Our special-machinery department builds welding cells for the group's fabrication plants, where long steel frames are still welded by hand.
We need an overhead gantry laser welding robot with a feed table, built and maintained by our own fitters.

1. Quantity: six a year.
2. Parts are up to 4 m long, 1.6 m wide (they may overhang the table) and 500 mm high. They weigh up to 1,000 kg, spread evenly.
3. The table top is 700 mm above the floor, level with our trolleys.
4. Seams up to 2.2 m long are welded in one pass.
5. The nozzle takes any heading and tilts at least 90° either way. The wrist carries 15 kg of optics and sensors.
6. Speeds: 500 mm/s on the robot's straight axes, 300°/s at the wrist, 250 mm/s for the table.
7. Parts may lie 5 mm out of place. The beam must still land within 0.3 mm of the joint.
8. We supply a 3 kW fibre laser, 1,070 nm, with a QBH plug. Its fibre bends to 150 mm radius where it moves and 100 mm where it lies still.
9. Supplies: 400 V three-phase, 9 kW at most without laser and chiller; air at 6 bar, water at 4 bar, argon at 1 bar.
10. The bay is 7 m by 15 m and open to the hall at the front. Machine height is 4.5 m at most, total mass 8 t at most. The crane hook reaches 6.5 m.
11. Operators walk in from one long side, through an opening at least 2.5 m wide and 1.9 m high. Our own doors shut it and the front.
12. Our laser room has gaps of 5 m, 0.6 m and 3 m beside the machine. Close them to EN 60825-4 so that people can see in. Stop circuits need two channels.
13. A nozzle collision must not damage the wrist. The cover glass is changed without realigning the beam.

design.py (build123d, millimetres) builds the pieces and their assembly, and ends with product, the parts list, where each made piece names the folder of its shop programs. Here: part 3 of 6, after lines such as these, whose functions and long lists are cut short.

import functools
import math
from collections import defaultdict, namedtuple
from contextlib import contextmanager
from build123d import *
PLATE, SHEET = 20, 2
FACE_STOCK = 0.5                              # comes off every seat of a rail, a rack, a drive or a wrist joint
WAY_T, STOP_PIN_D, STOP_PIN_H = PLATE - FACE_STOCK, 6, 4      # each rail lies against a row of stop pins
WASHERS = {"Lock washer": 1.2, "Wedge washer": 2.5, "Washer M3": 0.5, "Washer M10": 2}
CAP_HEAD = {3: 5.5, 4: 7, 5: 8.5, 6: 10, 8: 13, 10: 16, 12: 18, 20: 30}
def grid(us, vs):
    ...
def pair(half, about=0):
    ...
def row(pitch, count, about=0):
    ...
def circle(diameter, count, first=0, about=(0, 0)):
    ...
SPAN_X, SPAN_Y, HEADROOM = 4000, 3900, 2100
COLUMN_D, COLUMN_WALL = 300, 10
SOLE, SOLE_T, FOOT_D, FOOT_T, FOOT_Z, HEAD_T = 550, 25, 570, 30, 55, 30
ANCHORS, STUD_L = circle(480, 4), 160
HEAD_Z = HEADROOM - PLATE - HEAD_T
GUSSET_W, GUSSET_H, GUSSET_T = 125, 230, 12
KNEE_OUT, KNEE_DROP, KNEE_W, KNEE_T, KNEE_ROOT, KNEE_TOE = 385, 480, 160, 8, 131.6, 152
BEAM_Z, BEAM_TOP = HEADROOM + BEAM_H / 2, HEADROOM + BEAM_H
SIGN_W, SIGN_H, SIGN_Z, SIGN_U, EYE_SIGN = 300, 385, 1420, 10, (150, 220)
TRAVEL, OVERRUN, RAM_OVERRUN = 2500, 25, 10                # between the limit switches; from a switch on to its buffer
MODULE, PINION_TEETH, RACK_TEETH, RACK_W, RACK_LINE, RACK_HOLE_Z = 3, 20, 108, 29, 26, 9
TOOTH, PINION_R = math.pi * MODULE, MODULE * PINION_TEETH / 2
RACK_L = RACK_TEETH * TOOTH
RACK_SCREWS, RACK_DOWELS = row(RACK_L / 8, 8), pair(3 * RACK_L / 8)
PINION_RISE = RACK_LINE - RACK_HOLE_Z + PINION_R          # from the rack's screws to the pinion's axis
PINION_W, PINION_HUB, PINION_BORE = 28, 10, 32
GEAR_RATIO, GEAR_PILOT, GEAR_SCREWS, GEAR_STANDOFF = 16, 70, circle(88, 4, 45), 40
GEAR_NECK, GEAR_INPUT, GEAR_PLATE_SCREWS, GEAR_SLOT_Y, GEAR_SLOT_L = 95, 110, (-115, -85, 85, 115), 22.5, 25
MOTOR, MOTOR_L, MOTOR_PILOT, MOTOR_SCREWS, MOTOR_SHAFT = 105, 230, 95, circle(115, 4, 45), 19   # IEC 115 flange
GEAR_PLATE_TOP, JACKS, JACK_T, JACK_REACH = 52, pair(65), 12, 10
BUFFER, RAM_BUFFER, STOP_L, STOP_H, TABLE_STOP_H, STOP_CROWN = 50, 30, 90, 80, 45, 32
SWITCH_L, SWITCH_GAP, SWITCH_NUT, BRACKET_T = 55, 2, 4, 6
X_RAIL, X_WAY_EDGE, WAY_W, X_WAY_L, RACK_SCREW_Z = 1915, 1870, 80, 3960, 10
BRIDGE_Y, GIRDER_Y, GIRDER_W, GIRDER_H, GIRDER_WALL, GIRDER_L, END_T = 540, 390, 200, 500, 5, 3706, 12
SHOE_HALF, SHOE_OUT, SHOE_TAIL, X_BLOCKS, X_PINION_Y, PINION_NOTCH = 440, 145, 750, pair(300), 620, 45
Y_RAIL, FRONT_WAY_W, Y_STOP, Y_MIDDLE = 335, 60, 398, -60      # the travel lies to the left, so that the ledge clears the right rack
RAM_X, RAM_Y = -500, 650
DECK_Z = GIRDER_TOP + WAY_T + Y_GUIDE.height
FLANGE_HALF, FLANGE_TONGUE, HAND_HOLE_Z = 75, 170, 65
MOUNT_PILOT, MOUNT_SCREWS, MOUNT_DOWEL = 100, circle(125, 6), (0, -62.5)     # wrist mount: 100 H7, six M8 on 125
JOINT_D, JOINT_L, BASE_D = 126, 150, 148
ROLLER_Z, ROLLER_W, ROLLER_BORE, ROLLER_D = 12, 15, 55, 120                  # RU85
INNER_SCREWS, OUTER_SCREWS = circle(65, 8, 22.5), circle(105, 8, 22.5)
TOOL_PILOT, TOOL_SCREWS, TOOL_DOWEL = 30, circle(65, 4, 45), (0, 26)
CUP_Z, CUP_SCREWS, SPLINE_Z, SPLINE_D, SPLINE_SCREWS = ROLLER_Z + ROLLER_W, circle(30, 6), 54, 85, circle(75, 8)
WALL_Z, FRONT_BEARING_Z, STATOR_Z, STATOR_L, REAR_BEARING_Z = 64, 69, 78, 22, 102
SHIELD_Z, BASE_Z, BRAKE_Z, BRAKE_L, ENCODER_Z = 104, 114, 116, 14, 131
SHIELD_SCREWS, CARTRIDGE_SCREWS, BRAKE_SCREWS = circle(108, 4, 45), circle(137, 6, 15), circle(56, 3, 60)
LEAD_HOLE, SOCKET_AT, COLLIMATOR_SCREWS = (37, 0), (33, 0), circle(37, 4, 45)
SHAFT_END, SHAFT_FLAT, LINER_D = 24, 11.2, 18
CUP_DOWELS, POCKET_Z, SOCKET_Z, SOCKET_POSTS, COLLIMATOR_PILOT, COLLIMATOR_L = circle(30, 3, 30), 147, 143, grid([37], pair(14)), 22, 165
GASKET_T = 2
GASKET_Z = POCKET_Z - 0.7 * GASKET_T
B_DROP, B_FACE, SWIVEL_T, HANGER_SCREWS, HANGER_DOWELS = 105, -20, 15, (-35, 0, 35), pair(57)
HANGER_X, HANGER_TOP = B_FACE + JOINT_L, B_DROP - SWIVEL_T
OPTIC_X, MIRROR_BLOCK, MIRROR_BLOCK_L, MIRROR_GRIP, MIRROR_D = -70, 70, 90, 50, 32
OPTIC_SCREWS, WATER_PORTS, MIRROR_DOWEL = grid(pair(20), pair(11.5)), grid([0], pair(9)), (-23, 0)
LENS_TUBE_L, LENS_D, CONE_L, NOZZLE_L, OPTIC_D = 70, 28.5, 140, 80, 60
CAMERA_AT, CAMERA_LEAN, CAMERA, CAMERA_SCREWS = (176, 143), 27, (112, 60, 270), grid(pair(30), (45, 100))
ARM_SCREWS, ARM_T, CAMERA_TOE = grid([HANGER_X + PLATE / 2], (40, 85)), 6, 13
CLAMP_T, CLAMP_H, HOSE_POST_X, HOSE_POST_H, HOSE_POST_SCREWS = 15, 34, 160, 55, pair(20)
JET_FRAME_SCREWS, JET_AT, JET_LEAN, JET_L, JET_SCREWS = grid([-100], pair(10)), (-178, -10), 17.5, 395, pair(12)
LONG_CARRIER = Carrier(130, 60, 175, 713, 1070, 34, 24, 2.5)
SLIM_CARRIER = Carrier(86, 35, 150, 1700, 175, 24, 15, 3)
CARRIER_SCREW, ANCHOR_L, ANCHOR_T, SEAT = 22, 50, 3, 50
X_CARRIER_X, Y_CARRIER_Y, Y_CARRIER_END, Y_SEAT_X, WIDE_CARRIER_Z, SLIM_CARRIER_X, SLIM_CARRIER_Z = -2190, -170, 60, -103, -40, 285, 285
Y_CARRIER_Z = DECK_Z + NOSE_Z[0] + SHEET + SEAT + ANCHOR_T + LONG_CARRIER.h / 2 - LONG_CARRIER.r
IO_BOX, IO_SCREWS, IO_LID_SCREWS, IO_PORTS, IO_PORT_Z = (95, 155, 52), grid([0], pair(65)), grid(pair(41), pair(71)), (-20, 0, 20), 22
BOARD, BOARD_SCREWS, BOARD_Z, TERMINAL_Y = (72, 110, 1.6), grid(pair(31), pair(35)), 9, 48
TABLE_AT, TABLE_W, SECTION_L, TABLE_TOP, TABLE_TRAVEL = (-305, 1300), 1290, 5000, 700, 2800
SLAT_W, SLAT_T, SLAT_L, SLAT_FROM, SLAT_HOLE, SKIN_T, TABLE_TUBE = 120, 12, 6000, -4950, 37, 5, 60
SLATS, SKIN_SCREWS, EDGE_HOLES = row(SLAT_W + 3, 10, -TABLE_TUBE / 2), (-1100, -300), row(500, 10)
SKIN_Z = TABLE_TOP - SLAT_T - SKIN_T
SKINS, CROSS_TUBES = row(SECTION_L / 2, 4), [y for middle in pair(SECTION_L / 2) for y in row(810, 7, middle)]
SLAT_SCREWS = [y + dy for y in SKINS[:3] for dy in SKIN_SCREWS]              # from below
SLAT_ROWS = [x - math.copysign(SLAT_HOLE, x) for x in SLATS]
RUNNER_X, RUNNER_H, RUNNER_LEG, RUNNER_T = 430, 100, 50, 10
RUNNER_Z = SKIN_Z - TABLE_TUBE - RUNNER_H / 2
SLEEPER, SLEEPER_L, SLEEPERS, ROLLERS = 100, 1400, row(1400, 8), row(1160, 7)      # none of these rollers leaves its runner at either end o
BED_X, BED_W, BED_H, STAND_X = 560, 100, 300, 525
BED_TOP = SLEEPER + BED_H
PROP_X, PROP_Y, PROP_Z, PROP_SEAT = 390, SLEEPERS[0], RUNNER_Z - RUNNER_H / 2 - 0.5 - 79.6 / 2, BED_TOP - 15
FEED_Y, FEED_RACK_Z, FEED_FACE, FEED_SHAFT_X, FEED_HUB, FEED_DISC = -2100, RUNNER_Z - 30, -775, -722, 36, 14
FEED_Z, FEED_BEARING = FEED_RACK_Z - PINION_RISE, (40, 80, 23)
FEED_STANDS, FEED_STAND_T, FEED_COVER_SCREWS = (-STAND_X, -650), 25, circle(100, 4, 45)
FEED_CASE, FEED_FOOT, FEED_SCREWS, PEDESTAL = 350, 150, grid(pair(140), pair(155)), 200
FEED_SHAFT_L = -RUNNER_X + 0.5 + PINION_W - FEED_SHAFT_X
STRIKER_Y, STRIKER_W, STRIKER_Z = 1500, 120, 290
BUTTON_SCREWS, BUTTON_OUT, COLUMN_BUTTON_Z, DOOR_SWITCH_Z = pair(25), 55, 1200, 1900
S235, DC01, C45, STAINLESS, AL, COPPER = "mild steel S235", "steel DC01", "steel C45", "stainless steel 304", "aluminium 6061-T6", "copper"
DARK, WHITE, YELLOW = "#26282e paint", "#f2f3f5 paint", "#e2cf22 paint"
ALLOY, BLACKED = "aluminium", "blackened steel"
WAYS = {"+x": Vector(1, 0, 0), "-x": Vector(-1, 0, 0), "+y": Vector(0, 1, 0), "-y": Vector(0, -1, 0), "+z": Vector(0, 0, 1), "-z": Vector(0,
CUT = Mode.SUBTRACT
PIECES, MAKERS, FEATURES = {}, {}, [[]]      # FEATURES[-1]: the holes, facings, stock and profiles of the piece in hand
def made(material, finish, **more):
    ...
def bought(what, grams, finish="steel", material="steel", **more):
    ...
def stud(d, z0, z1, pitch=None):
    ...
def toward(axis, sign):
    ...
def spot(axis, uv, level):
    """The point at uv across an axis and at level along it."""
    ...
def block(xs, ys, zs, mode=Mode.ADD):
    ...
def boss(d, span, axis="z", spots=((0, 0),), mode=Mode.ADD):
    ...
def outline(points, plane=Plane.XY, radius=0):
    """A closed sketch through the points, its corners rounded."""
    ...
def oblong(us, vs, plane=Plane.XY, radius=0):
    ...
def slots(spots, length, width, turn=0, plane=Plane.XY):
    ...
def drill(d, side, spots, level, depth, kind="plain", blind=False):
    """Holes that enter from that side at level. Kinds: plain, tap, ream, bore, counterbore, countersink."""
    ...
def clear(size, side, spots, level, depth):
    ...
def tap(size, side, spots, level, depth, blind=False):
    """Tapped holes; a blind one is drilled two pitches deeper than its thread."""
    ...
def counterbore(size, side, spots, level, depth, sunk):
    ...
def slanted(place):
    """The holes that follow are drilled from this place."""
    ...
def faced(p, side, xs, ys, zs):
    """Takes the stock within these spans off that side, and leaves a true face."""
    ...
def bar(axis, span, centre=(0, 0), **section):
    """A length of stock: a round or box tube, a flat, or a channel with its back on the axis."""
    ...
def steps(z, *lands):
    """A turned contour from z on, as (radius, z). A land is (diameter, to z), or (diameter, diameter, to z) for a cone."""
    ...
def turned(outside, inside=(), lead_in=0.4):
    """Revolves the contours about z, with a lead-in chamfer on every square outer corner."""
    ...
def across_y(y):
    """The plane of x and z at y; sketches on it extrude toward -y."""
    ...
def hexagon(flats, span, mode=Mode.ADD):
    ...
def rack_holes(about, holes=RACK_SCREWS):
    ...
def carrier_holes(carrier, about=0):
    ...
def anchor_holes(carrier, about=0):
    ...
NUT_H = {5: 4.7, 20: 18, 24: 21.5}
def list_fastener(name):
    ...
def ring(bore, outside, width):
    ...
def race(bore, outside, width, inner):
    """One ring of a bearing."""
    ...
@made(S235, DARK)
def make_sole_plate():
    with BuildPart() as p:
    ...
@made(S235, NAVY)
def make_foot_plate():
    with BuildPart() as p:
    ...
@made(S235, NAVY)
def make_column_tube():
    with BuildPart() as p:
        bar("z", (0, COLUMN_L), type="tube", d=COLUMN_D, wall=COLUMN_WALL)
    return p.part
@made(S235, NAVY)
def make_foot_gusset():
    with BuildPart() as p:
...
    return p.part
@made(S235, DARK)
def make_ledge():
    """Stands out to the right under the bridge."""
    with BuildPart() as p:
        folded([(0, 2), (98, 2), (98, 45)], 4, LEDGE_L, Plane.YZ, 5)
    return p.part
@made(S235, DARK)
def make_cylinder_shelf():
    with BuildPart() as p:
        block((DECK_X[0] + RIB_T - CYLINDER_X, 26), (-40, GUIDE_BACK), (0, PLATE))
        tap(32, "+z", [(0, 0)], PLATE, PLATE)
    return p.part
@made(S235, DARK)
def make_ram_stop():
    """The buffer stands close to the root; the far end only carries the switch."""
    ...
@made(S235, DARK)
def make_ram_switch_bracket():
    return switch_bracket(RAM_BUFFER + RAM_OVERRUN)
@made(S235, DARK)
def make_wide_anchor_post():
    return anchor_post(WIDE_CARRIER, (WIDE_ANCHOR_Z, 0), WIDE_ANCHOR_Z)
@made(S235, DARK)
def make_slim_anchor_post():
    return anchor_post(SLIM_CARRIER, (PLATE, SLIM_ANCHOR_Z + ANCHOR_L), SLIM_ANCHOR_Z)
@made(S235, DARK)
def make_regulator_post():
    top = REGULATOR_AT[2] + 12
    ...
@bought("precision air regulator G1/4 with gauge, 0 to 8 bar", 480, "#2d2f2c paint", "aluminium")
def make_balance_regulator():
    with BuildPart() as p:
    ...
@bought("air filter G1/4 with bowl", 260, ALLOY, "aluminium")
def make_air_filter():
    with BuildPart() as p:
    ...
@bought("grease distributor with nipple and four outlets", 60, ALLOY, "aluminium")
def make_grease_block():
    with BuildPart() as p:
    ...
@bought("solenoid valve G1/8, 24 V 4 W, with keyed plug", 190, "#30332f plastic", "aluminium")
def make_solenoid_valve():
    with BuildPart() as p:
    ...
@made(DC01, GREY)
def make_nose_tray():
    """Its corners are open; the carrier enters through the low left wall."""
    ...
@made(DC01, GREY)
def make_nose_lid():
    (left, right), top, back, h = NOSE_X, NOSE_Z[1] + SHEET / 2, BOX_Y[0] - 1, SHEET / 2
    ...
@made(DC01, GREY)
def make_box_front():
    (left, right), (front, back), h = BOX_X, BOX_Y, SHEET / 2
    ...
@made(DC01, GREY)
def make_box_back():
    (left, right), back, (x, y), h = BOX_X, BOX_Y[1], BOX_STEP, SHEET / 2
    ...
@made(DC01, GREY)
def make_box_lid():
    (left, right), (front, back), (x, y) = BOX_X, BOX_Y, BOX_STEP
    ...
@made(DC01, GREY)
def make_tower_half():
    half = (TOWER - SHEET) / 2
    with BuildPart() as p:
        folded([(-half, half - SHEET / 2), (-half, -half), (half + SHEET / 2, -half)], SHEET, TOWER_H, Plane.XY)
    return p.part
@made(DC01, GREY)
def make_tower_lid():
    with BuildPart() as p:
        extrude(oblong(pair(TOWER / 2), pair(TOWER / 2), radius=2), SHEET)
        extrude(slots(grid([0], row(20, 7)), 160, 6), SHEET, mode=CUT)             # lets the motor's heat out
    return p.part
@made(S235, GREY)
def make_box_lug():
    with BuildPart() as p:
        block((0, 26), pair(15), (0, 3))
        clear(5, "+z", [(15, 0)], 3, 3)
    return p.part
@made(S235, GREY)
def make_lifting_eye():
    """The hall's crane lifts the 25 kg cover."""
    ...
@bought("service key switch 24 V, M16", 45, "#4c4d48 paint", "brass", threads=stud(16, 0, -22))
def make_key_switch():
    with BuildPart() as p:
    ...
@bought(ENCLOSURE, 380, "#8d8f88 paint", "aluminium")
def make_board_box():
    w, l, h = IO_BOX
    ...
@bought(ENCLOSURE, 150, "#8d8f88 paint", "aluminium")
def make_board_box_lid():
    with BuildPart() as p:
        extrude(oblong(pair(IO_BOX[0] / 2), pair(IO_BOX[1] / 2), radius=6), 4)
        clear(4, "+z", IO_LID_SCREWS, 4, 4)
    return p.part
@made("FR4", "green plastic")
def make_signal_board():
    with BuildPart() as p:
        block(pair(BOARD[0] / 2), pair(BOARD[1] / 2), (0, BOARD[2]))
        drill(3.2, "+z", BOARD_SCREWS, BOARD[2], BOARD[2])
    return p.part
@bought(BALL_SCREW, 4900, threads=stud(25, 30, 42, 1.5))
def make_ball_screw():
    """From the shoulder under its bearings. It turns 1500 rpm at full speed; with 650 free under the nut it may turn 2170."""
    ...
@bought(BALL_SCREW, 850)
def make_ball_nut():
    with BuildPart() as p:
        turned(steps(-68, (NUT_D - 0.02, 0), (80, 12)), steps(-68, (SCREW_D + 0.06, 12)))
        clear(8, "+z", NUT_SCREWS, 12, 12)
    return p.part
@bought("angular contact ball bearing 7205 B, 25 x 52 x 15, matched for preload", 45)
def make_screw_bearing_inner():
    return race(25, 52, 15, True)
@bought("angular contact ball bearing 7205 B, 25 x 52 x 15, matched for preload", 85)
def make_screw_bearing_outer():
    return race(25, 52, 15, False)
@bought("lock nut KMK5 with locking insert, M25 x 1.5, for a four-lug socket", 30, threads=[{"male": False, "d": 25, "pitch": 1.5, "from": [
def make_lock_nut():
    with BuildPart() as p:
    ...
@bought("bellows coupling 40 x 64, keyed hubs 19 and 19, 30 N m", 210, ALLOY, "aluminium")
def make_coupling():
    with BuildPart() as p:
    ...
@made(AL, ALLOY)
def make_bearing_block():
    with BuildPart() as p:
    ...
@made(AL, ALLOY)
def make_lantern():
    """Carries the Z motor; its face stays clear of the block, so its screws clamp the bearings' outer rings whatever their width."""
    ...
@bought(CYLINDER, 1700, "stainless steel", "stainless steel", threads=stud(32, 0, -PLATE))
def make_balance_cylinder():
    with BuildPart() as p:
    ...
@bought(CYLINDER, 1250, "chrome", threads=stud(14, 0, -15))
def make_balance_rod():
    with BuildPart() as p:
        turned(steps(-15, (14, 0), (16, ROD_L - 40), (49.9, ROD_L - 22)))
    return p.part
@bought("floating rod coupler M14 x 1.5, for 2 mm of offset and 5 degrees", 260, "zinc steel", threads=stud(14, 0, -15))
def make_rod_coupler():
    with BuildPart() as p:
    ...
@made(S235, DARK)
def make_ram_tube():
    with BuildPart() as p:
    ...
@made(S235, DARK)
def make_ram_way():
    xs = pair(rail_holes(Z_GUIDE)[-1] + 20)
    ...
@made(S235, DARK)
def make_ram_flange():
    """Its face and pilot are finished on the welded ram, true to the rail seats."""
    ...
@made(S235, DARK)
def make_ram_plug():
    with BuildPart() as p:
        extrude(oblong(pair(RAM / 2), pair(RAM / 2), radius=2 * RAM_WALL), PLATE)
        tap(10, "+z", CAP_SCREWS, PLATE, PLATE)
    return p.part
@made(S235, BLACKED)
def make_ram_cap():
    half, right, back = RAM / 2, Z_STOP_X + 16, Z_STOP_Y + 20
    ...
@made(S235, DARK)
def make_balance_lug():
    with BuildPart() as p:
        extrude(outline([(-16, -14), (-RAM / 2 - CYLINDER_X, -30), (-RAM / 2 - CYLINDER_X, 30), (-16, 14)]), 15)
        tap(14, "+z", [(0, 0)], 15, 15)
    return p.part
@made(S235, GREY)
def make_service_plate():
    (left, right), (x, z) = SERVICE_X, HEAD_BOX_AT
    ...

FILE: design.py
@made(AL, ALLOY)
def make_hose_clamp():
    """Squeezes its rubber insert round the lines: one on the ram and one on the swivel, with the loop for C between them."""
    half = SLIM_CARRIER.w / 2
    with BuildPart() as p:
        extrude(outline([(-half, 0), (-26, 0), (-26, -23), (26, -23), (26, 0), (half, 0), (half, -CLAMP_H), (-half, -CLAMP_H)], radius=2), CLAMP_T)
        clear(6, "-y", grid(carrier_holes(SLIM_CARRIER), [CLAMP_T / 2]), -CLAMP_H, CLAMP_H)
    return p.part


@bought("slit rubber clamp insert 52 x 23 for six lines", 18, "black rubber", "rubber EPDM")
def make_hose_insert():
    middle = -SLIM_CARRIER.h / 2
    with BuildPart() as p:
        extrude(oblong(pair(26), (-23.5, 0), radius=2), CLAMP_T)
        boss(5.6, (0, CLAMP_T), spots=grid((-20, -10, 0), [middle]) + grid((-10, 20), [-8.5]), mode=CUT)
        boss(7.6, (0, CLAMP_T), spots=[(10, middle)], mode=CUT)
    return p.part


# ------------------------------------------------------------------ wrist cartridge, the same for C and B

@made(AL, ALLOY)
def make_joint_base():
    with BuildPart() as p:
        turned(steps(BASE_Z, (BASE_D, JOINT_L), (MOUNT_PILOT - 0.03, JOINT_L + 4)),
               steps(BASE_Z, (92.02, POCKET_Z), (24, POCKET_Z + 4), (20, JOINT_L + 2), (COLLIMATOR_PILOT + 0.02, JOINT_L + 4)))
        counterbore(8, "-z", MOUNT_SCREWS, BASE_Z, JOINT_L - BASE_Z, 17)
        tap(5, "-z", CARTRIDGE_SCREWS, BASE_Z, 12, True)
        drill(6.02, "+z", [MOUNT_DOWEL], JOINT_L, JOINT_L - BASE_Z, "ream")
        drill(15, "+z", [SOCKET_AT], JOINT_L + 4, JOINT_L + 4 - POCKET_Z)
        tap(3, "+z", COLLIMATOR_SCREWS, JOINT_L + 4, JOINT_L + 4 - POCKET_Z)
    return p.part


@bought("keyed hybrid flange socket with two spacers, 630 V 8 A, for motor, brake and encoder", 35, "nickel", "brass")
def make_joint_socket():
    """Stands on the shield and is wired on the bench; its barrel passes through the base."""
    with BuildPart() as p:
        boss(6, (BRAKE_Z, SOCKET_Z), spots=SOCKET_POSTS)
        extrude(slots([LEAD_HOLE], 35, 7, 90, Plane.XY.offset(SOCKET_Z - 2)), 2)
        boss(22, (SOCKET_Z - 2, GASKET_Z), spots=[SOCKET_AT])
        boss(14, (SOCKET_Z, JOINT_L + PLATE), spots=[SOCKET_AT])
        clear(3, "+z", SOCKET_POSTS, SOCKET_Z, SOCKET_Z - BRAKE_Z)
    return p.part


@bought("self-adhesive foam ring 14 x 22 x 2", 0.5, "black rubber", "foam")
def make_socket_gasket():
    """Drawn free; the base's screws squeeze it by 30 %."""
    return ring(14, 22, GASKET_T)


@bought("dry-running lip seal 18 x 24 x 4", 2, "black rubber", "rubber FKM")
def make_liner_seal():
    """Shuts the beam's way off from the brake's dust and the gear's grease."""
    with BuildPart() as p:
        revolve(outline([(8.8, 0), (12.1, 0), (12.1, 4), (11, 4), (11, 1.2), (9.3, 1.2)], Plane.XZ), Axis.Z)
    return p.part


@made(AL, DARK)
def make_joint_housing():
    with BuildPart() as p:
        turned(steps(CUP_Z - 5, (JOINT_D, SHIELD_Z)),
               steps(CUP_Z - 5, (ROLLER_D + 0.02, CUP_Z), (88, SPLINE_Z), (SPLINE_D + 0.02, WALL_Z), (66, WALL_Z + 2), (33, FRONT_BEARING_Z),
                     (37, FRONT_BEARING_Z + 7), (81, STATOR_Z), (85.04, SHIELD_Z)))
        tap(5, "-z", OUTER_SCREWS, CUP_Z, 12, True)
        tap(4, "+z", SPLINE_SCREWS, FRONT_BEARING_Z + 7, FRONT_BEARING_Z + 7 - WALL_Z)
        tap(5, "+z", SHIELD_SCREWS, SHIELD_Z, 12, True)
    return p.part


@made(AL, ALLOY)
def make_joint_shield():
    with BuildPart() as p:
        turned(steps(REAR_BEARING_Z, (85, SHIELD_Z), (BASE_D, BASE_Z), (91.98, BRAKE_Z)), steps(REAR_BEARING_Z, (36.99, REAR_BEARING_Z + 7), (33, BRAKE_Z)))
        counterbore(5, "+z", SHIELD_SCREWS, BASE_Z, BASE_Z - SHIELD_Z, 6)
        clear(5, "+z", CARTRIDGE_SCREWS, BASE_Z, BASE_Z - SHIELD_Z)
        drill(7, "+z", [LEAD_HOLE], BRAKE_Z, BRAKE_Z - REAR_BEARING_Z)
        tap(3, "+z", BRAKE_SCREWS + SOCKET_POSTS, BRAKE_Z, 9, True)
    return p.part


@made(AL, ALLOY)
def make_seal_ring():
    with BuildPart() as p:
        turned(steps(ROLLER_Z - 6, (JOINT_D, CUP_Z - 5.5)), steps(ROLLER_Z - 6, (84, ROLLER_Z - 5), (90, ROLLER_Z), (ROLLER_D + 0.04, CUP_Z - 5.5)))
        clear(5, "-z", OUTER_SCREWS, ROLLER_Z - 6, 6)
    return p.part


@bought("radial lip seal 80 x 90 x 5", 10, "black rubber", "rubber NBR")
def make_lip_seal():
    with BuildPart() as p:
        revolve(outline([(39.7, 0), (45.1, 0), (45.1, 5), (43.5, 5), (43.5, 1.5), (40.5, 1.5)], Plane.XZ), Axis.Z)
    return p.part


@made(C45, "steel")
def make_output_flange():
    with BuildPart() as p:
        turned(steps(-3, (TOOL_PILOT - 0.02, 0), (80, ROLLER_Z), (ROLLER_BORE - 0.02, CUP_Z + 2)), steps(-3, (LINER_D + 0.06, CUP_Z), (40.02, CUP_Z + 2)))
        counterbore(5, "-z", INNER_SCREWS, 0, ROLLER_Z, 6)
        tap(6, "-z", TOOL_SCREWS, 0, ROLLER_Z)
        drill(4.98, "-z", [TOOL_DOWEL], 0, 7, "ream", True)
        tap(5, "+z", CUP_SCREWS, CUP_Z, 12, True)
        drill(4.98, "+z", CUP_DOWELS, CUP_Z, 7, "ream", True)
    return p.part


@made(STAINLESS, "stainless steel")
def make_joint_liner():
    """Turns with the output, and keeps the cable or the beam from the fast rotor."""
    with BuildPart() as p:
        bar("z", (0, JOINT_L), type="tube", d=LINER_D, wall=1)
    return p.part


CROSSED_ROLLER = "crossed roller bearing RU85, 55 x 120 x 15"


@bought(CROSSED_ROLLER, 360)
def make_roller_ring_inner():
    with BuildPart() as p:
        add(race(ROLLER_BORE, ROLLER_D, ROLLER_W, True))
        tap(5, "-z", INNER_SCREWS, 0, ROLLER_W)
    return p.part


@bought(CROSSED_ROLLER, 640)
def make_roller_ring_outer():
    with BuildPart() as p:
        add(race(ROLLER_BORE, ROLLER_D, ROLLER_W, False))
        clear(5, "-z", OUTER_SCREWS, 0, ROLLER_W)
    return p.part


STRAIN_WAVE, WAVE_RATIO = "strain wave gear set size 25, 80:1, 82 N m rated, 178 N m peak", 80


@bought(STRAIN_WAVE, 90)
def make_flexspline():
    with BuildPart() as p:
        turned(steps(CUP_Z, (40, CUP_Z + 5), (62, WALL_Z - 0.5)), steps(CUP_Z, (20, CUP_Z + 6), (60.6, WALL_Z - 0.5)))
        clear(5, "-z", CUP_SCREWS, CUP_Z, 6)
        drill(5.01, "-z", CUP_DOWELS, CUP_Z, 6, "ream")                # 120 N m shear the three dowels with 136 MPa
    return p.part


@bought(STRAIN_WAVE, 190)
def make_circular_spline():
    with BuildPart() as p:
        turned(steps(0, (SPLINE_D, WALL_Z - SPLINE_Z)), steps(0, (62.2, WALL_Z - SPLINE_Z)))
        clear(4, "-z", SPLINE_SCREWS, 0, WALL_Z - SPLINE_Z)
    return p.part


def flatted_hub(d, width):
    with BuildPart() as p:
        turned(steps(0, (d, width)), steps(0, (SHAFT_END + 0.04, width)), 0.3)
        block((SHAFT_FLAT + 0.02, SHAFT_END / 2 + 1), pair(6), (0, width))
    return p.part


@bought(STRAIN_WAVE, 140)
def make_wave_generator():
    return flatted_hub(60.4, WALL_Z - SPLINE_Z)


@made(C45, "steel")
def make_rotor_shaft():
    """A flat at each end drives the wave generator and the brake."""
    rear = REAR_BEARING_Z + 7
    with BuildPart() as p:
        turned(steps(SPLINE_Z, (SHAFT_END, WALL_Z), (25.01, FRONT_BEARING_Z + 7), (28, STATOR_Z + 1), (41.96, STATOR_Z + STATOR_L - 1), (28, REAR_BEARING_Z),
                     (25.01, rear + 1), (SHAFT_END, ENCODER_Z + 5)), steps(SPLINE_Z, (19.5, ENCODER_Z + 5)), 0.3)
        for zs in SHAFT_FLATS:
            block((SHAFT_FLAT, SHAFT_END), pair(10), zs, CUT)
    return p.part


SHAFT_FLATS = ((SPLINE_Z, WALL_Z), (BRAKE_Z, ENCODER_Z + 5))


@bought("BEARING 6805", 8)
def make_rotor_bearing_inner():
    return ring(25, 28.8, 7)


@bought("BEARING 6805", 14)
def make_rotor_bearing_outer():
    return ring(29, 37, 7)


FRAMELESS = "frameless servo motor 85 x 13, 400 V 600 W, 1.43 N m at 4000 rpm and 1.3 A, 4.5 N m peak"


@bought(FRAMELESS, 330, "copper")
def make_joint_stator():
    return ring(53, 85, STATOR_L)


@bought(FRAMELESS, 90)
def make_joint_rotor():
    return ring(42, 52, STATOR_L - 4)


BRAKE = "spring-applied hollow brake 24 V 6 W, 2 N m"


@bought(BRAKE, 190, BLACKED)
def make_brake_magnet():
    with BuildPart() as p:
        turned(steps(0, (64, BRAKE_L)), steps(0, (27, 2), (49, 6.2), (27, BRAKE_L)))
        clear(3, "-z", BRAKE_SCREWS, 0, BRAKE_L)
    return p.part


@bought(BRAKE, 30)
def make_brake_disc():
    return flatted_hub(48, 4)


ENCODER = "multiturn magnetic ring encoder, 19 bit, 5 V"


@bought(ENCODER, 20)
def make_encoder_ring():
    return flatted_hub(39, 5)


@bought(ENCODER, 12, "green plastic", "FR4")
def make_encoder_head():
    with BuildPart() as p:
        boss(63, (7, 9))
        boss(6, (0, 7), spots=BRAKE_SCREWS)
        boss(24, (7, 9), mode=CUT)
        clear(3, "-z", BRAKE_SCREWS, 0, 9)
    return p.part


# ------------------------------------------------------------------ wrist brackets and welding head

@made(AL, ALLOY)
def make_swivel_plate():
    end = HOSE_POST_X + CLAMP_T + 5
    with BuildPart() as p:
        extrude(outline([(-38, -38), (38, -38), (HANGER_X - 15, -70), (end, -70), (end, 70), (HANGER_X - 15, 70), (38, 38), (-38, 38)], radius=12), SWIVEL_T)
        drill(TOOL_PILOT + 0.02, "+z", [(0, 0)], SWIVEL_T, SWIVEL_T, "bore")
        clear(6, "+z", TOOL_SCREWS, SWIVEL_T, SWIVEL_T)
        drill(5.02, "+z", [TOOL_DOWEL], SWIVEL_T, SWIVEL_T, "ream")
        clear(8, "+z", grid([HANGER_X + PLATE / 2], HANGER_SCREWS), SWIVEL_T, SWIVEL_T)
        drill(6.02, "+z", grid([HANGER_X + PLATE / 2], HANGER_DOWELS), SWIVEL_T, SWIVEL_T, "ream")
        clear(6, "+z", grid([HOSE_POST_X + CLAMP_T / 2], HOSE_POST_SCREWS), SWIVEL_T, SWIVEL_T)
    return p.part


@made(AL, ALLOY)
def make_hose_post():
    """Carries the swivel's hose clamp, behind the camera."""
    with BuildPart() as p:
        block(pair(SLIM_CARRIER.w / 2), (0, HOSE_POST_H), (0, CLAMP_T))
        tap(6, "+y", grid(carrier_holes(SLIM_CARRIER), [CLAMP_T / 2]), HOSE_POST_H, 14, True)
        tap(6, "-y", grid(HOSE_POST_SCREWS, [CLAMP_T / 2]), 0, 14, True)
    return p.part


@made(AL, DARK)
def make_hanger():
    """Its top is milled square to its face and dowelled. One side slants, to toe the camera in."""
    raw, toe = HANGER_TOP + FACE_STOCK, math.radians(CAMERA_TOE)
    slant = [(-(FLANGE_HALF + raw * math.sin(toe)) / math.cos(toe), raw), (-FLANGE_HALF * math.cos(toe), -FLANGE_HALF * math.sin(toe))]
    with BuildPart() as p:
        boss(2 * FLANGE_HALF, (0, PLATE))
        extrude(outline([(FLANGE_HALF, 0), (FLANGE_HALF, raw), *slant]), PLATE)
        faced(p, "+y", (slant[0][0], FLANGE_HALF), (HANGER_TOP, raw), (0, PLATE))
        drill(MOUNT_PILOT, "+z", [(0, 0)], PLATE, PLATE, "bore")
        tap(8, "+z", MOUNT_SCREWS, PLATE, PLATE)
        drill(5.98, "+z", [MOUNT_DOWEL], PLATE, PLATE, "ream")
        tap(8, "+y", grid(HANGER_SCREWS, [PLATE / 2]), HANGER_TOP, 18, True)
        drill(5.98, "+y", grid(HANGER_DOWELS, [PLATE / 2]), HANGER_TOP, 10, "ream", True)
        with slanted(Rot(0, 0, CAMERA_TOE)):
            tap(6, "-x", [(z, x - HANGER_X) for x, z in ARM_SCREWS], -FLANGE_HALF, 13, True)
    return p.part


CAMERA_PLACE = Pos(*CAMERA_AT) * Rot(0, 0, -CAMERA_LEAN)


def on_camera(points):
    return [tuple((CAMERA_PLACE * Pos(*uv)).position)[:2] for uv in points]


@made(AL, ALLOY)
def make_camera_arm():
    """Its long blade screens the camera from the weld's glare."""
    with BuildPart() as p:
        extrude(outline(on_camera([(48, 120), (-45, 120), (-84, 20), (-84, -262), (-42, -262), (-42, -135), (48, -135)]), radius=4), ARM_T)
        with Locations(*[(*uv, ARM_T) for uv in ARM_SCREWS]):
            CounterSinkHole(3.3, 6.75, ARM_T, 90)
        drill(6.6, "+z", ARM_SCREWS, ARM_T, ARM_T, "countersink")
        clear(5, "+z", on_camera(CAMERA_SCREWS), ARM_T, ARM_T)
        drill(22, "+z", on_camera([(-63, -155)]), ARM_T, ARM_T)
    return p.part


@bought("laser triangulation seam camera, 24 V 8 W, 30 mW diode", 1600, "#d5d0bb paint", "aluminium")
def make_seam_camera():
    w, deep, l = (size / 2 for size in CAMERA)
    with BuildPart() as p:
        extrude(outline([(w, l), (-w, l), (-w, -l - 25), (-w + 25, -l - 25), (w, -l + 18)], radius=5), 2 * deep)
        chamfer(p.edges().group_by(Axis.Z)[-1], 2)
        tap(5, "-z", CAMERA_SCREWS, 0, 12, True)
    return p.part


@bought("water-cooled collimator f 60 with QBH receiver, 3 kW", 560, ALLOY, "aluminium")
def make_collimator():
    """Drawn with the stiff plug of the fibre in its receiver."""
    with BuildPart() as p:
        turned(steps(-1.8, (COLLIMATOR_PILOT, 0), (44, 5), (28, 50), (20, 72), (16, 125), (12, 9, COLLIMATOR_L)))
        boss(15, (-1.8, 12), mode=CUT)
        clear(3, "+z", COLLIMATOR_SCREWS, 5, 5)
    return p.part


@made(AL, ALLOY)
def make_mirror_block():
    """About the point where the beam turns down."""
    half, right = MIRROR_BLOCK / 2, B_FACE - OPTIC_X
    with BuildPart() as p:
        bar("x", (right - MIRROR_BLOCK_L, right), type="rect", w=MIRROR_BLOCK, h=MIRROR_BLOCK)
        drill(MIRROR_D + 0.02, "+z", [(0, 0)], half, MIRROR_BLOCK, "bore")
        drill(20, "+x", [(0, 0)], right, right - 8)
        drill(TOOL_PILOT + 0.02, "+x", [(0, 0)], right, 4, "bore", True)
        drill(5.02, "+x", [TOOL_DOWEL], right, 8, "ream", True)
        clear(6, "+x", TOOL_SCREWS, right, MIRROR_GRIP)
        drill(CAP_HEAD[6] + 1, "-x", TOOL_SCREWS, right - MIRROR_BLOCK_L, MIRROR_BLOCK_L - MIRROR_GRIP, "counterbore", True)
        for side, level in (("+z", half), ("-z", -half)):
            tap(4, side, OPTIC_SCREWS, level, 12, True)
        drill(4.98, "+z", [MIRROR_DOWEL], half, 7, "ream", True)
        tap(5, "-y", [(x - OPTIC_X, z) for x, z in JET_FRAME_SCREWS], -half, 12, True)
        tap(6, "+y", grid(pair(30), pair(10)), half, 12, True)         # for the payload
    return p.part


MIRROR_TOP, WATER_Z = MIRROR_BLOCK / 2 + 20, MIRROR_BLOCK / 2 + 7


@bought("water-cooled 45 degree copper mirror 32, diamond-machined flat to 0.1 um, coated for 1070 nm, on a dowelled flange", 700, "copper", "copper")
def make_mirror():
    """Water runs down one port, across, and up the other. The dowel clocks it within 0.5 mrad, 0.15 at the nozzle."""
    with BuildPart() as p:
        turned(steps(-MIRROR_D / 2 + 2, (MIRROR_D - 0.02, MIRROR_BLOCK / 2), (58, MIRROR_TOP)))
        extrude(outline([(-30, -30), (30, -30), (30, 30)], Plane.XZ), MIRROR_D, both=True, mode=CUT)
        clear(4, "+z", OPTIC_SCREWS, MIRROR_TOP, MIRROR_TOP - MIRROR_BLOCK / 2)
        drill(5.02, "-z", [MIRROR_DOWEL], MIRROR_BLOCK / 2, 7, "ream", True)
        boss(4, pair(12), "y", [(0, WATER_Z)], CUT)
        drill(4.2, "+z", WATER_PORTS, MIRROR_TOP, MIRROR_TOP - WATER_Z + 3, blind=True)
        tap(5, "+z", WATER_PORTS, MIRROR_TOP, 7, True)
    return p.part


@bought("push-in fitting M5 for 6 mm hose", 5, "nickel", "brass", threads=stud(5, 0, -4.5))
def make_hose_fitting():
    with BuildPart() as p:
        turned(steps(-4.5, (5, 0), (10, 16)))
        hexagon(10.2, (0, 5))
        boss(2.5, (-4.5, 16), mode=CUT)
    return p.part


LENS_SEAT, LENS_T, GLASS_SEAT, GLASS_T, SEAL_DEEP, RING_L, RING_THREAD, GAS_PORT_Z = 20, 8, 15, 2, 1.6, 12, 7, -28
TUBE_D, TUBE_END, TUBE_SHOULDER, TUBE_SPIGOT, CENTRING, SEAT_RIM = 80, -57.5, -48, 58, 0.75, -LENS_TUBE_L - 1.5
SEAT_SCREWS, CENTRING_Z, CRASH_SCREWS = circle(70, 4, 45), -53, grid(pair(8), [35])
CONE_PIN, *CONE_MAGNETS = circle(45, 8)


@made(AL, DARK, threads=[{"male": False, "d": 30, "pitch": 1.5, "from": [0, 0, TUBE_END], "to": [0, 0, TUBE_END + 28]}])
def make_lens_tube():
    with BuildPart() as p:
        turned(steps(TUBE_END, (TUBE_SPIGOT, TUBE_SHOULDER), (TUBE_D, 0), (MIRROR_D - 0.02, 3)), steps(TUBE_END, (LENS_D, -LENS_SEAT), (24, 3)))
        tap(30, "-z", [(0, 0)], TUBE_END, 28)
        drill(CAP_HEAD[4] + 1, "-z", OPTIC_SCREWS, TUBE_END, -TUBE_END - 40, "counterbore", True)
        clear(4, "+z", OPTIC_SCREWS, 0, 40)
        tap(3, "-z", SEAT_SCREWS, TUBE_SHOULDER, 8, True)
    return p.part


@made(C45, BLACKED)
def make_cone_seat():
    """Four set screws centre it, and the nozzle with it, on the beam."""
    with BuildPart() as p:
        turned(steps(SEAT_RIM, (TUBE_D, TUBE_SHOULDER)), steps(SEAT_RIM, (OPTIC_D + 0.05, -LENS_TUBE_L), (24, TUBE_END - 0.5), (TUBE_SPIGOT + 2 * CENTRING, TUBE_SHOULDER)))
        drill(3 + 2 * CENTRING, "-z", SEAT_SCREWS, SEAT_RIM, TUBE_SHOULDER - SEAT_RIM)
        drill(5.5, "-z", [CONE_PIN], -LENS_TUBE_L, LENS_TUBE_L + TUBE_END)
        tap(3, "-z", CRASH_SCREWS, SEAT_RIM, 8, True)
        for side in ("+x", "-x", "+y", "-y"):
            tap(5, side, [(0, CENTRING_Z)], sum(WAYS[side]) * TUBE_D / 2, (TUBE_D - TUBE_SPIGOT) / 2)
    return p.part


@bought("MAGNET 10x5", 3, "nickel")
def make_cone_magnet():
    """Seven pull with 175 N, and let go at 25 N across the nozzle's tip."""
    with BuildPart() as p:
        turned(steps(0, (10, 5)), lead_in=0.2)
    return p.part


@bought("inductive crash switch 24 x 8 x 10, 24 V PNP, open when the cone is off", 8, "black plastic", "PBT-GF30")
def make_crash_switch():
    with BuildPart() as p:
        block(pair(12), pair(4, CRASH_SCREWS[0][1]), (-10, 0))
        clear(3, "+z", CRASH_SCREWS, 0, 10)
    return p.part


# The focus lies 34 under the nozzle, where the side jet aims; it reaches the table's top.
# The camera turns with C and looks at the seam 30 ahead of the upright nozzle; with B tilted, the robot follows the path that it has scanned.
@bought("focusing lens f 300, fused silica, in a 28.4 mount", 10, "clear", "glass")
def make_lens():
    with BuildPart() as p:
        boss(LENS_D - 0.1, (0, LENS_T))
    return p.part


@made(AL, ALLOY, threads=stud(30, 0, RING_THREAD))
def make_optic_ring():
    """One keeps the lens in its tube, and one the cover glass in the gas cone."""
    with BuildPart() as p:
        turned(steps(0, (30, RING_THREAD), (27.6, RING_L)), steps(0, (21, RING_L)))
        drill(1.5, "-z", circle(24.6, 2), 0, 3, blind=True)
    return p.part

@bought("cover glass 28.4 x 2, fused silica", 3, "clear", "glass")
def make_cover_glass():
    with BuildPart() as p:
        boss(LENS_D - 0.1, (0, GLASS_T))
    return p.part


@bought("ORING 23x2", 1, "black rubber", "rubber FKM")
def make_glass_seal():
    with BuildPart() as p:
        Torus(12.5, 1)
    return p.part


@made(AL, ALLOY, threads=[{"male": False, "d": 30, "pitch": 1.5, "from": [0, 0, 0], "to": [0, 0, -11]},
                          {"male": False, "d": 16, "pitch": 1.5, "from": [0, 0, -CONE_L], "to": [0, 0, 28 - CONE_L]}])
def make_gas_cone():
    """Breaks away in a collision. It is tipped off by hand, hose and all, to change the cover glass in its top."""
    with BuildPart() as p:
        turned(steps(-CONE_L, (30, -120), (30, 44, -75), (52, -55), (OPTIC_D, 0)),
               steps(-CONE_L, (14.5, -71.65), (14.5, 20, -70), (20, -GLASS_SEAT - SEAL_DEEP), (27, -GLASS_SEAT), (LENS_D, 0)))
        tap(30, "+z", [(0, 0)], 0, 11)
        drill(10.1, "+z", CONE_MAGNETS, 0, 5, "counterbore", True)
        drill(4.98, "+z", [CONE_PIN], 0, 10.5, "ream", True)
        tap(16, "-z", [(0, 0)], -CONE_L, 28)
        drill(4.2, "+y", [(0, GAS_PORT_Z)], OPTIC_D / 2, 21)
        drill(13, "+y", [(0, GAS_PORT_Z)], OPTIC_D / 2, 1, "counterbore", True)
        tap(5, "+y", [(0, GAS_PORT_Z)], OPTIC_D / 2, 8, True)
    return p.part


@made(COPPER, "copper", threads=stud(16, 3, 24))
def make_nozzle():
    with BuildPart() as p:
        turned(steps(-NOZZLE_L, (8, 11, -45), (11, 20, -14), (24, 0), (16, 24)), steps(-NOZZLE_L, (5, -40.9), (5, 8, -40), (8, 24)))
        revolve(oblong((6.8, 9), (0, 3.15), Plane.XZ), Axis.Z, mode=CUT)           # thread relief
    return p.part


JET_PLACE = Pos(*JET_AT) * Rot(0, 0, JET_LEAN)


@made(AL, "#3d4640 paint")
def make_jet_frame():
    """An open frame that carries the side jet and leads the hoses to the head."""
    with BuildPart() as p:
        extrude(outline([(-90, -22), (-90, 22), (-115, 45), (-115, 185), (-205, 185), (-208, 0), (-175, -45)], radius=6), ARM_T)
        extrude(oblong((-185, -133), (55, 165), radius=12), ARM_T, mode=CUT)
        clear(5, "+z", JET_FRAME_SCREWS + [tuple((JET_PLACE * Pos(u, 0)).position)[:2] for u in JET_SCREWS], ARM_T, ARM_T)
    return p.part


@made(AL, ALLOY)
def make_jet_holder():
    half = MIRROR_BLOCK / 2
    with BuildPart() as p:
        bar("z", (-half - 14, 0), type="rect", w=40, h=30)
        drill(8.1, "+y", [(0, -half)], 15, 30)
        tap(5, "+z", grid(JET_SCREWS, [0]), 0, 12, True)
    return p.part


@made(COPPER, "copper")
def make_side_jet():
    """Soft pipe: it is bent by hand to aim it, and gives in a collision."""
    with BuildPart() as p:
        bar("y", (100 - JET_L, 100), type="tube", d=8, wall=2)
    return p.part


# ------------------------------------------------------------------ where each copy sits, on which body, and how it gets there

PLACES, BODIES, JOINS, STOPS, GROUPS = defaultdict(list), defaultdict(list, frame=[]), [], [], []
JOINTS, COUPLES, DRIVES, SWITCH_TAILS = [], [], [], []
STEPS, SITES = [[]], [("frame", Location())]
HERE = Location()


@contextmanager
def at(place=HERE, body=None):
    """What follows is placed from this place, on this body."""
    SITES.append((body or SITES[-1][0], SITES[-1][1] * Location(place)))
    yield SITES[-1][1]
    SITES.pop()


def point(*xyz):
    return [round(v, 3) for v in (SITES[-1][1] * Pos(*xyz)).position]


def heading(way):
    return [round(v, 4) for v in (SITES[-1][1] * Pos(WAYS.get(way, way))).position - SITES[-1][1].position]


def step(names, way, travel):
    how = {"path": [heading(move) for move in way]} if isinstance(way, list) else {"from": heading(way), "travel": travel}
    STEPS[-1].append({"put": names, **(how if STEPS[-1] else {})})


@contextmanager
def group(name, way="+z", travel=1000):
    """Built aside, then put in as one."""
    GROUPS.append(name)
    name = f"{name} {GROUPS.count(name)}"
    STEPS.append([])
    yield
    built = STEPS.pop()
    STEPS[-1].append({"group": name, "steps": built})
    step(["@" + name], way, travel)


def copy(name, place=HERE, body=None):
    if name not in PIECES:
        list_fastener(name)
    PLACES[name].append(SITES[-1][1] * Location(place))
    BODIES[body or SITES[-1][0]].append(f"{name}-{len(PLACES[name])}")
    return f"{name}-{len(PLACES[name])}"


def put(name, places=HERE, way="+z", travel=100, body=None, **joins):
    """One step with one copy or several, each joined to the copies named under weld, press or glue."""
    names = [copy(name, place, body) for place in (places if isinstance(places, list) else [places])]
    step(names, way, travel)
    for how, others in joins.items():
        JOINS.extend([one, other, how] for one in names for other in ([others] if isinstance(others, str) else others))
    return names if isinstance(places, list) else names[0]


def unit(*parts, way="+z", travel=100):
    """The parts of one bought unit, in one step."""
    names = [copy(*part) for part in parts]
    step(names, way, travel)
    return names


def facing(side, uv=(0, 0), level=0):
    return Plane(spot(side, uv, level), z_dir=WAYS[side])


def laid(origin, x, z):
    return Plane(origin, x_dir=WAYS.get(x, x), z_dir=WAYS.get(z, z))


def screws(name, side, spots, level, further=5, **more):
    """On bodies that move, and on the pinions, they go in with medium thread locker, which the joins don't list"""
    length = int(name.rpartition("x")[2]) if "x" in name.split()[-1] else 30
    return put(name, [facing(side, uv, level) for uv in spots], side, length + further, **more)


def press_pins(spots, level, way):
    put("Dowel 6x16", [Pos(*uv, level + STOP_PIN_H - 16) for uv in spots], press=way)


def joint(name, kind, on, moves, axis, xyz=(0, 0, 0), **more):
    JOINTS.append({"name": name, "type": kind, "on": on, "moves": moves, "at": point(*xyz), "axis": heading(axis), **more})


def couple(follows, drive, ratio, *between):
    COUPLES.append({"follows": follows, "drive": drive, "ratio": ratio, "between": between, "unit": True})


def drive(name, motor, rated, peak, speed):
    DRIVES.append({"joint": name, "by": motor, "rated": rated, "peak": peak, "speed": speed, "brake": True})


def stop_place(foot, outward, up="+z"):
    return Location(Plane(foot, outward, Vector(outward).cross(WAYS[up])).offset(-PLATE / 2))


def bracket_place(height):
    return laid((-BUFFER - OVERRUN, height + STOP_CROWN, PLATE / 2), "+x", "+y")


def weld_stop(name, place, height, on, switch=True):
    with at(place):
        stop = put(name, way="+y", weld=on)
        if switch:
            put("Switch bracket", bracket_place(height), "+y", weld=stop)


def limit_switch(bracket, target):
    """Set by its two nuts to the gap from a mover that passes so far under the bracket."""
    with at(bracket) as place:
        with group("switch", travel=50):
            put("Limit switch", Pos(0, 0, SWITCH_GAP - target))
            put("Switch nut", Pos(0, 0, BRACKET_T), travel=50)
        put("Switch nut", Pos(0, 0, -SWITCH_NUT), [(0, 0, -target - 2), (-40, 0, 0), (0, 0, 700)])
        SWITCH_TAILS.append(place * Pos(0, 0, SWITCH_GAP - target + SWITCH_L))


def fit_stop(name, end, mover, place, height, mover_top=None):
    with at(place):
        STOPS.append({"joint": name, "at": end, "between": [mover, *screws("Buffer", "-x", [(height, PLATE / 2)], 0)]})
        if mover_top:
            limit_switch(bracket_place(height), height + STOP_CROWN - mover_top)


def locked_screws(name, washer, side, spots, level):
    screws(washer, side, spots, level)
    screws(name, side, spots, level + WASHERS[washer] * sum(WAYS[side]))


def racks(middle, seat):
    """Three racks under a pinion at the origin; gives the one in mesh."""
    xs = row(RACK_L, 3, middle)
    names = [put("Rack", Pos(x, 0, -PINION_R - RACK_LINE), "-y", 40) for x in xs]
    put("Cap screw M8x30", [facing("-y", (x, -PINION_RISE), 9 - RACK_W) for x in rack_holes(middle)], [(0, -70, 0), (0, 0, 1000)])
    put("Dowel 8x35", [facing("-y", (x, -PINION_RISE), 9) for x in rack_holes(middle, RACK_DOWELS)], [(0, -70, 0), (0, 0, 1000)], press=seat)
    return min(zip(map(abs, xs), names))[1]


def pinion(place):
    """The key carries the torque; the end screw only keeps the pinion on its shoulder."""
    with at(place):
        name = put("Pinion", travel=40)
        put("Pinion washer", Pos(0, 0, PINION_W), travel=20)
        screws("Cap screw M8x16", "+z", [(0, 0)], PINION_W + 3)
    return name


PINION_TURN = 180 / math.pi / PINION_R          # degrees a millimetre


def rack_drive(name, axis, rack, sense, motor_side, rise):
    """Motor, gearbox, plate and pinion. 5 N m x 16 x 0.94 on a radius of 30 give 2500 N."""
    body, output, rotor = SITES[-1][0], name + " pinion", name + " rotor"
    with group("rack drive", "-y", 100):
        with at(laid((0, -GEAR_STANDOFF - PLATE, 0), (motor_side, 0, 0), "+y")):
            flange = laid((GEAR_INPUT, 0, GEAR_CENTRE), (0, 0, -motor_side), "-x")
            _, shaft, hub = unit(("Gearbox",), ("Gearbox output", HERE, output), ("Gearbox input", flange, rotor))
            with at(flange):
                motor = unit(("Servo motor",), ("Servo rotor", HERE, rotor), way="-z", travel=60)
                screws("Cap screw M8x25", "-z", MOTOR_SCREWS, -12)
                joint(rotor, "hinge", body, rotor, "+z")
            with at(Rot(0, 0, 90 + 90 * motor_side)), group("gear plate", travel=100):
                plate = put("Gear plate")
                put("Jack lug", [laid((x, GEAR_PLATE_TOP, PLATE + JACK_REACH), "-x", "+y") for x in JACKS], "+y", weld=plate)
            screws("Cap screw M8x35", "+z", GEAR_SCREWS, PLATE)
            with at(body=output):
                wheel = pinion(Pos(0, 0, PINION_SEAT))
    locked_screws("Cap screw M10x35", "Washer M10", "-y", grid(GEAR_PLATE_SCREWS, [rise]), -GEAR_STANDOFF - PLATE)
    screws("Set screw M8x40", "+z", grid(JACKS, [JACK_REACH - GEAR_STANDOFF]), rise + PLATE / 2 + 40)
    joint(output, "hinge", body, output, "+y")
    couple(output, axis, sense * PINION_TURN, wheel, rack)
    couple(rotor, output, GEAR_RATIO, hub, shaft)
    drive(axis, motor, 2500, 5000, 500)


def lay_carrier(name, c, fixed_body, way, travel, screw, side="+z", inset=CARRIER_SCREW):
    """Its fixed end is fast in the anchor and its links roll."""
    unit((name + " carrier",), (name + " anchor", HERE, fixed_body), way=way, travel=travel)
    screws(screw, side, grid([c.moving - inset], carrier_holes(c)), c.r + sum(WAYS[side]) * c.h / 2)
    with at(body=fixed_body):
        screw_anchor(c, c == LONG_CARRIER)


def screw_anchor(c, nuts):
    holes, floor = grid([c.fixed - ANCHOR_L / 2], anchor_holes(c)), -c.r - c.h / 2
    screws("Cap screw M5x12", "+z", holes, floor)
    if nuts:
        screws("Nut M5", "-z", holes, floor - ANCHOR_T - SHEET)


def lay_rolling_carrier(c):
    """Between bridge and carriage. Its ends are fast in their brackets and its links roll, so the bend goes at half the carriage's speed."""
    with at(Pos(Y_CARRIER_END - c.moving, Y_CARRIER_Y - RAM_Y, Y_CARRIER_Z - DECK_Z)):
        upper = Pos(Y_SEAT_X - Y_CARRIER_END + c.moving - c.fixed + ANCHOR_L / 2, 0, 2 * c.r)
        unit(("Long carrier", HERE, "Y carrier"), ("Long anchor", HERE, "bridge"), ("Long anchor", upper), way=[(0, 0, 75), (0, -500, 0)])
        with at(body="bridge"):
            screw_anchor(c, True)
        with at(upper):
            screw_anchor(c, False)
        joint("Y carrier", "slide", "bridge", "Y carrier", "+x", (c.fixed - ANCHOR_L / 2, 0, -c.r), range=[end / 2 for end in Y_RANGE])
        COUPLES.append({"follows": "Y carrier", "drive": "Y carriage", "ratio": 0.5, "cable": True})      # drawn along by its own links


def board_box(place):
    with at(place):
        put("Board box")
        screws("Button screw M5x8", "+z", IO_SCREWS, 3)
        put("Signal board", Pos(0, 0, BOARD_Z))
        screws("Cap screw M3x6", "+z", BOARD_SCREWS, BOARD_Z + BOARD[2])
        put("Board box lid", Pos(0, 0, IO_BOX[2]))
        screws("Button screw M4x12", "+z", IO_LID_SCREWS, IO_BOX[2] + 4)


def valve(name, place):
    with at(place):
        put(name, travel=60)
        screws("Button screw M5x8", "+z", grid(pair(32), [0]), 3)


def hose_clamp(place, screw):
    with at(place):
        for name in ("Hose insert", "Hose clamp"):
            put(name, way="-y")
        screws(screw, "-y", grid(carrier_holes(SLIM_CARRIER), [CLAMP_T / 2]), -CLAMP_H)


def build_table():
    with at(Pos(*TABLE_AT)):
        sleepers = put("Sleeper", [Pos(0, y, SLEEPER / 2) for y in SLEEPERS])
        beams = {}
        for sx, sy in grid((-1, 1), (-1, 1)):
            under = [name for name, y in zip(sleepers, SLEEPERS) if y * sy > 0] + ([beams[sx, -1]] if sy > 0 else [])
            beams[sx, sy] = put("Bed beam", Pos(sx * BED_X, sy * SECTION_L / 2, SLEEPER + BED_H / 2), weld=under)
        for sx, y in grid((-1, 1), ROLLERS):
            put("Roller stand", laid((sx * STAND_X, y, BED_TOP), (0, sx, 0), (sx, 0, 0)), weld=beams[sx, 1 if y > 0 else -1])
        prop = put("Prop beam", Pos(0, PROP_Y, PROP_SEAT - SLEEPER / 2), travel=150, weld=[beams[-1, -1], beams[1, -1]])
        put("Prop stand", [laid((s * (PROP_X - 15), PROP_Y, PROP_SEAT), (0, s, 0), (s, 0, 0)) for s in (-1, 1)], weld=prop)
        bracket = put("Feed bracket", Pos(0, FEED_Y, BED_TOP), "-x", weld=beams[-1, -1])
        stands = [put("Feed stand", laid((x, FEED_Y, BED_TOP), "-y", "-x"), weld=under)      # on a mandrel through both bores
                  for x, under in zip(FEED_STANDS, (beams[-1, -1], bracket))]
        feed_range = pair(TABLE_TRAVEL / 2 + OVERRUN)
        for s, end in zip((-1, 1), feed_range):
            stop = stop_place((-BED_X - BED_W / 2, STRIKER_Y + end + s * (STRIKER_W / 2 + BUFFER), STRIKER_Z + 45), (0, s, 0), "-x")
            weld_stop("Table stop", stop, TABLE_STOP_H, beams[-1, s])
            fit_stop("table feed", end, "Striker-1", stop, TABLE_STOP_H, TABLE_STOP_H + PLATE / 2)
        for s in (-1, 1):
            for y in ROLLERS:
                with at(facing(toward("x", -s), (y, RUNNER_Z), s * STAND_X)), group("roller", travel=100):
                    put("Track roller")
                    put("Nut M24", way="-z")
            screws("Nut M24", toward("x", s), grid(ROLLERS, [RUNNER_Z]), s * (STAND_X + 15))
            with at(facing(toward("x", s), (PROP_Y, PROP_Z), s * PROP_X)), group("roller", travel=100):
                put("Track roller")
                put("Nut M24", way="-z")
            screws("Nut M24", toward("x", -s), [(PROP_Y, PROP_Z)], s * (PROP_X - 15))

        with at(body="table"):
            tube_z = SKIN_Z - TABLE_TUBE / 2
            with group("table", "-y", 2 * SECTION_L):
                sides = {(-1, -1): put("Table side tube", Pos((TABLE_TUBE - TABLE_W) / 2, -SECTION_L / 2, tube_z))}
                sides[-1, 1] = put("Table side tube", Pos((TABLE_TUBE - TABLE_W) / 2, SECTION_L / 2, tube_z), weld=sides[-1, -1])
                ribs = {s: put("Table cross tube", [Pos(0, y, tube_z) for y in CROSS_TUBES if (y > 0) == (s > 0)], weld=sides[-1, s]) for s in (-1, 1)}
                right = left = rail = []                  # each member of the rear half is butt-welded to its fellow
                for s in (-1, 1):
                    y = s * SECTION_L / 2
                    sides[1, s] = put("Table side tube", Pos((TABLE_W - TABLE_TUBE) / 2, y, tube_z), "+x", weld=ribs[s] + [sides.get((1, -1))] * (s > 0))
                    right = [put("Runner", Pos(RUNNER_X, y, RUNNER_Z), "-z", weld=ribs[s] + right)]
                    left = [put("Runner" if s > 0 else "Rack runner", Pos(-RUNNER_X, y, RUNNER_Z) * Rot(0, 0, 180), "-z", weld=ribs[s] + left)]
                skins = [put("Table skin", Pos(0, y, SKIN_Z), weld=[sides[s, 1 if y > 0 else -1] for s in (-1, 1)]) for y in SKINS]
                for y, under in zip(pair(SECTION_L / 2), (skins[:2], skins[2:])):
                    rail = [put("Clamp rail", Pos((TABLE_W - TABLE_TUBE) / 2, y, SKIN_Z + SKIN_T), weld=under + rail)]
                put("Slat", [Pos(x, SLAT_FROM + SLAT_L / 2, SKIN_Z + SKIN_T) * Rot(0, 0, 180 * (x > 0)) for x in SLATS])
                screws("Button screw M5x12", "-z", grid(SLAT_ROWS, SLAT_SCREWS), SKIN_Z, 200)
                with at(laid((-RUNNER_X, FEED_Y, FEED_Z), "-y", "-z")):
                    rack = racks(0, "Rack runner-1")
            put("Striker", laid((-TABLE_W / 2 - PLATE, STRIKER_Y, STRIKER_Z), "+y", "+x"), "-x", weld=sides[-1, 1])

        with at(Pos(FEED_FACE - FEED_CASE / 2, FEED_Y)):
            tube = put("Pedestal tube", Pos(0, 0, PLATE), weld=put("Pedestal plate"))
            put("Pedestal plate", Pos(0, 0, FEED_Z - FEED_FOOT - PLATE), weld=tube)
        axle = laid((FEED_SHAFT_X, FEED_Y, FEED_Z), "+y", "+x")
        with at(axle, "feed shaft"):
            seats = [x - FEED_STAND_T - FEED_SHAFT_X for x in FEED_STANDS]
            bearing = lambda z: unit(("Feed bearing inner", Pos(0, 0, z)), ("Feed bearing outer", Pos(0, 0, z), "frame"), way=[(0, 0, -80), (600, 0, 0)])
            first = bearing(seats[0])
            shaft = put("Feed shaft", way="-z", travel=350)
            for (inner, outer), stand in zip((first, bearing(seats[1])), stands):
                JOINS.extend([[inner, shaft, "press"], [outer, stand, "press"]])
            with at(facing("-z", level=seats[1]), "frame"):
                put("Feed bearing cover")
                screws("Button screw M6x12", "+z", FEED_COVER_SCREWS, 4)
            put("Feed key", [Pos(0, 0, z) for z in FEED_KEYS], "+x", 20)
            wheel = pinion(Pos(0, 0, FEED_SHAFT_L - PINION_W))
            put("Feed coupling", way="-z")
            joint("feed shaft", "hinge", "frame", "feed shaft", "+z", (0, 0, sum(seats) / 2))
        tail = lambda x: facing("-x", (FEED_Y, FEED_Z), FEED_FACE - FEED_CASE - x)
        case, output, *_ = unit(("Feed gear case", Pos(FEED_FACE, FEED_Y, FEED_Z)), ("Feed output", axle, "feed shaft"), ("Feed motor", tail(150)), ("Feed fan cowl", tail(410)), way="-x")
        screws("Cap screw M12x40", "+z", [(FEED_FACE - FEED_CASE / 2 + x, FEED_Y + y) for x, y in FEED_SCREWS], FEED_Z - FEED_FOOT + PLATE)
        joint("table feed", "slide", "frame", "table", "+y", (0, 0, RUNNER_Z), range=feed_range)
        couple("feed shaft", "table feed", -PINION_TURN, wheel, rack)
        drive("table feed", [case, output], 4000, 6000, 250)


def corner(sx, sy, z, thickness):
    """A flat piece at a column, its u and v inward; it lies face down where that takes a mirror image."""
    return laid((sx * SPAN_X / 2, sy * SPAN_Y / 2, z + thickness * (sx * sy < 0)), (-sx, 0, 0), (0, 0, sx * sy))


def bolt_pad(sx, sy, bolts, dowel, head):
    there = lambda uv: (sx * (SPAN_X / 2 - uv[0]), sy * (SPAN_Y / 2 - uv[1]))
    put("Dowel 16x50", Pos(*there(dowel), HEAD_Z), travel=60, press=head)
    for beside_beam in (bolts[:2], bolts[2:]):
        screws("Cap screw M20x80", "-z", [there(uv) for uv in beside_beam], HEAD_Z, KNEE_DROP)
        screws("Nut M20", "+z", [there(uv) for uv in beside_beam], HEADROOM)


def button_place(sy):
    """Behind each column of the loading side."""
    return Location(laid((SPAN_X / 2 - 2, sy * SPAN_Y / 2 + COLUMN_D / 2 + BUTTON_OUT, COLUMN_BUTTON_Z), "+y", "-x"))


def build_column(sx, sy):
    with at(Pos(sx * SPAN_X / 2, sy * SPAN_Y / 2)):
        put("Sole plate")
        screws(f"Stud M24x{STUD_L}", "+z", ANCHORS, STUD_L)
        put("Nut M24", [Pos(*uv, FOOT_Z - NUT_H[24]) for uv in ANCHORS], travel=STUD_L)
        with group("column", travel=200):
            foot = put("Foot plate", Pos(0, 0, FOOT_Z))
            tube = put("Column tube", Pos(0, 0, FOOT_Z + FOOT_T), weld=foot)
            for turn in range(45, 360, 90):
                with at(Rot(0, 0, turn)):
                    put("Foot gusset", laid((COLUMN_D / 2, GUSSET_T / 2, FOOT_Z + FOOT_T), "+x", "-y"), "+x", weld=[foot, tube])
            head = put("Head plate", Pos(-sx * SPAN_X / 2, -sy * SPAN_Y / 2) * Location(corner(sx, sy, HEAD_Z, HEAD_T)), weld=tube)
            for inward in ((-sx, 0, 0), (0, -sy, 0)):
                with at(laid((0, 0, HEAD_Z), inward, "+z")):
                    cheeks = put("Knee cheek", [across_y(KNEE_W / 2), across_y(KNEE_T - KNEE_W / 2)], "+x", weld=[tube, head])
                    put("Knee strip", laid((KNEE_OUT, 0, 0), (KNEE_TOE - KNEE_OUT, 0, -KNEE_DROP), (KNEE_DROP, 0, KNEE_TOE - KNEE_OUT)), "+x", weld=cheeks)
            if sx < 0 > sy:
                put("Sign bar", laid((0, -COLUMN_D / 2, SIGN_Z), "+x", "-y"), "-y", weld=tube)
            if sx > 0:
                with at(Pos(-SPAN_X / 2, -sy * SPAN_Y / 2) * button_place(sy)):
                    put("Button plate", way="+x", weld=tube)
        for uv in ANCHORS:
            put("Nut M24", Pos(*uv, FOOT_Z + FOOT_T), [(0, 0, STUD_L), (*uv, 0)])
    return head


X_RANGE = pair(TRAVEL / 2 + OVERRUN, -BRIDGE_Y)
Y_RANGE = pair(TRAVEL / 2 + OVERRUN, Y_MIDDLE - RAM_X)
X_STOP_Y = TRAVEL / 2 + OVERRUN + SHOE_HALF + BUFFER


def x_pinion_place(sx):
    return Pos(sx * X_WAY_EDGE, BRIDGE_Y + X_PINION_Y, BEAM_TOP + RACK_SCREW_Z + PINION_RISE) * Rot(0, 0, -90 * sx)
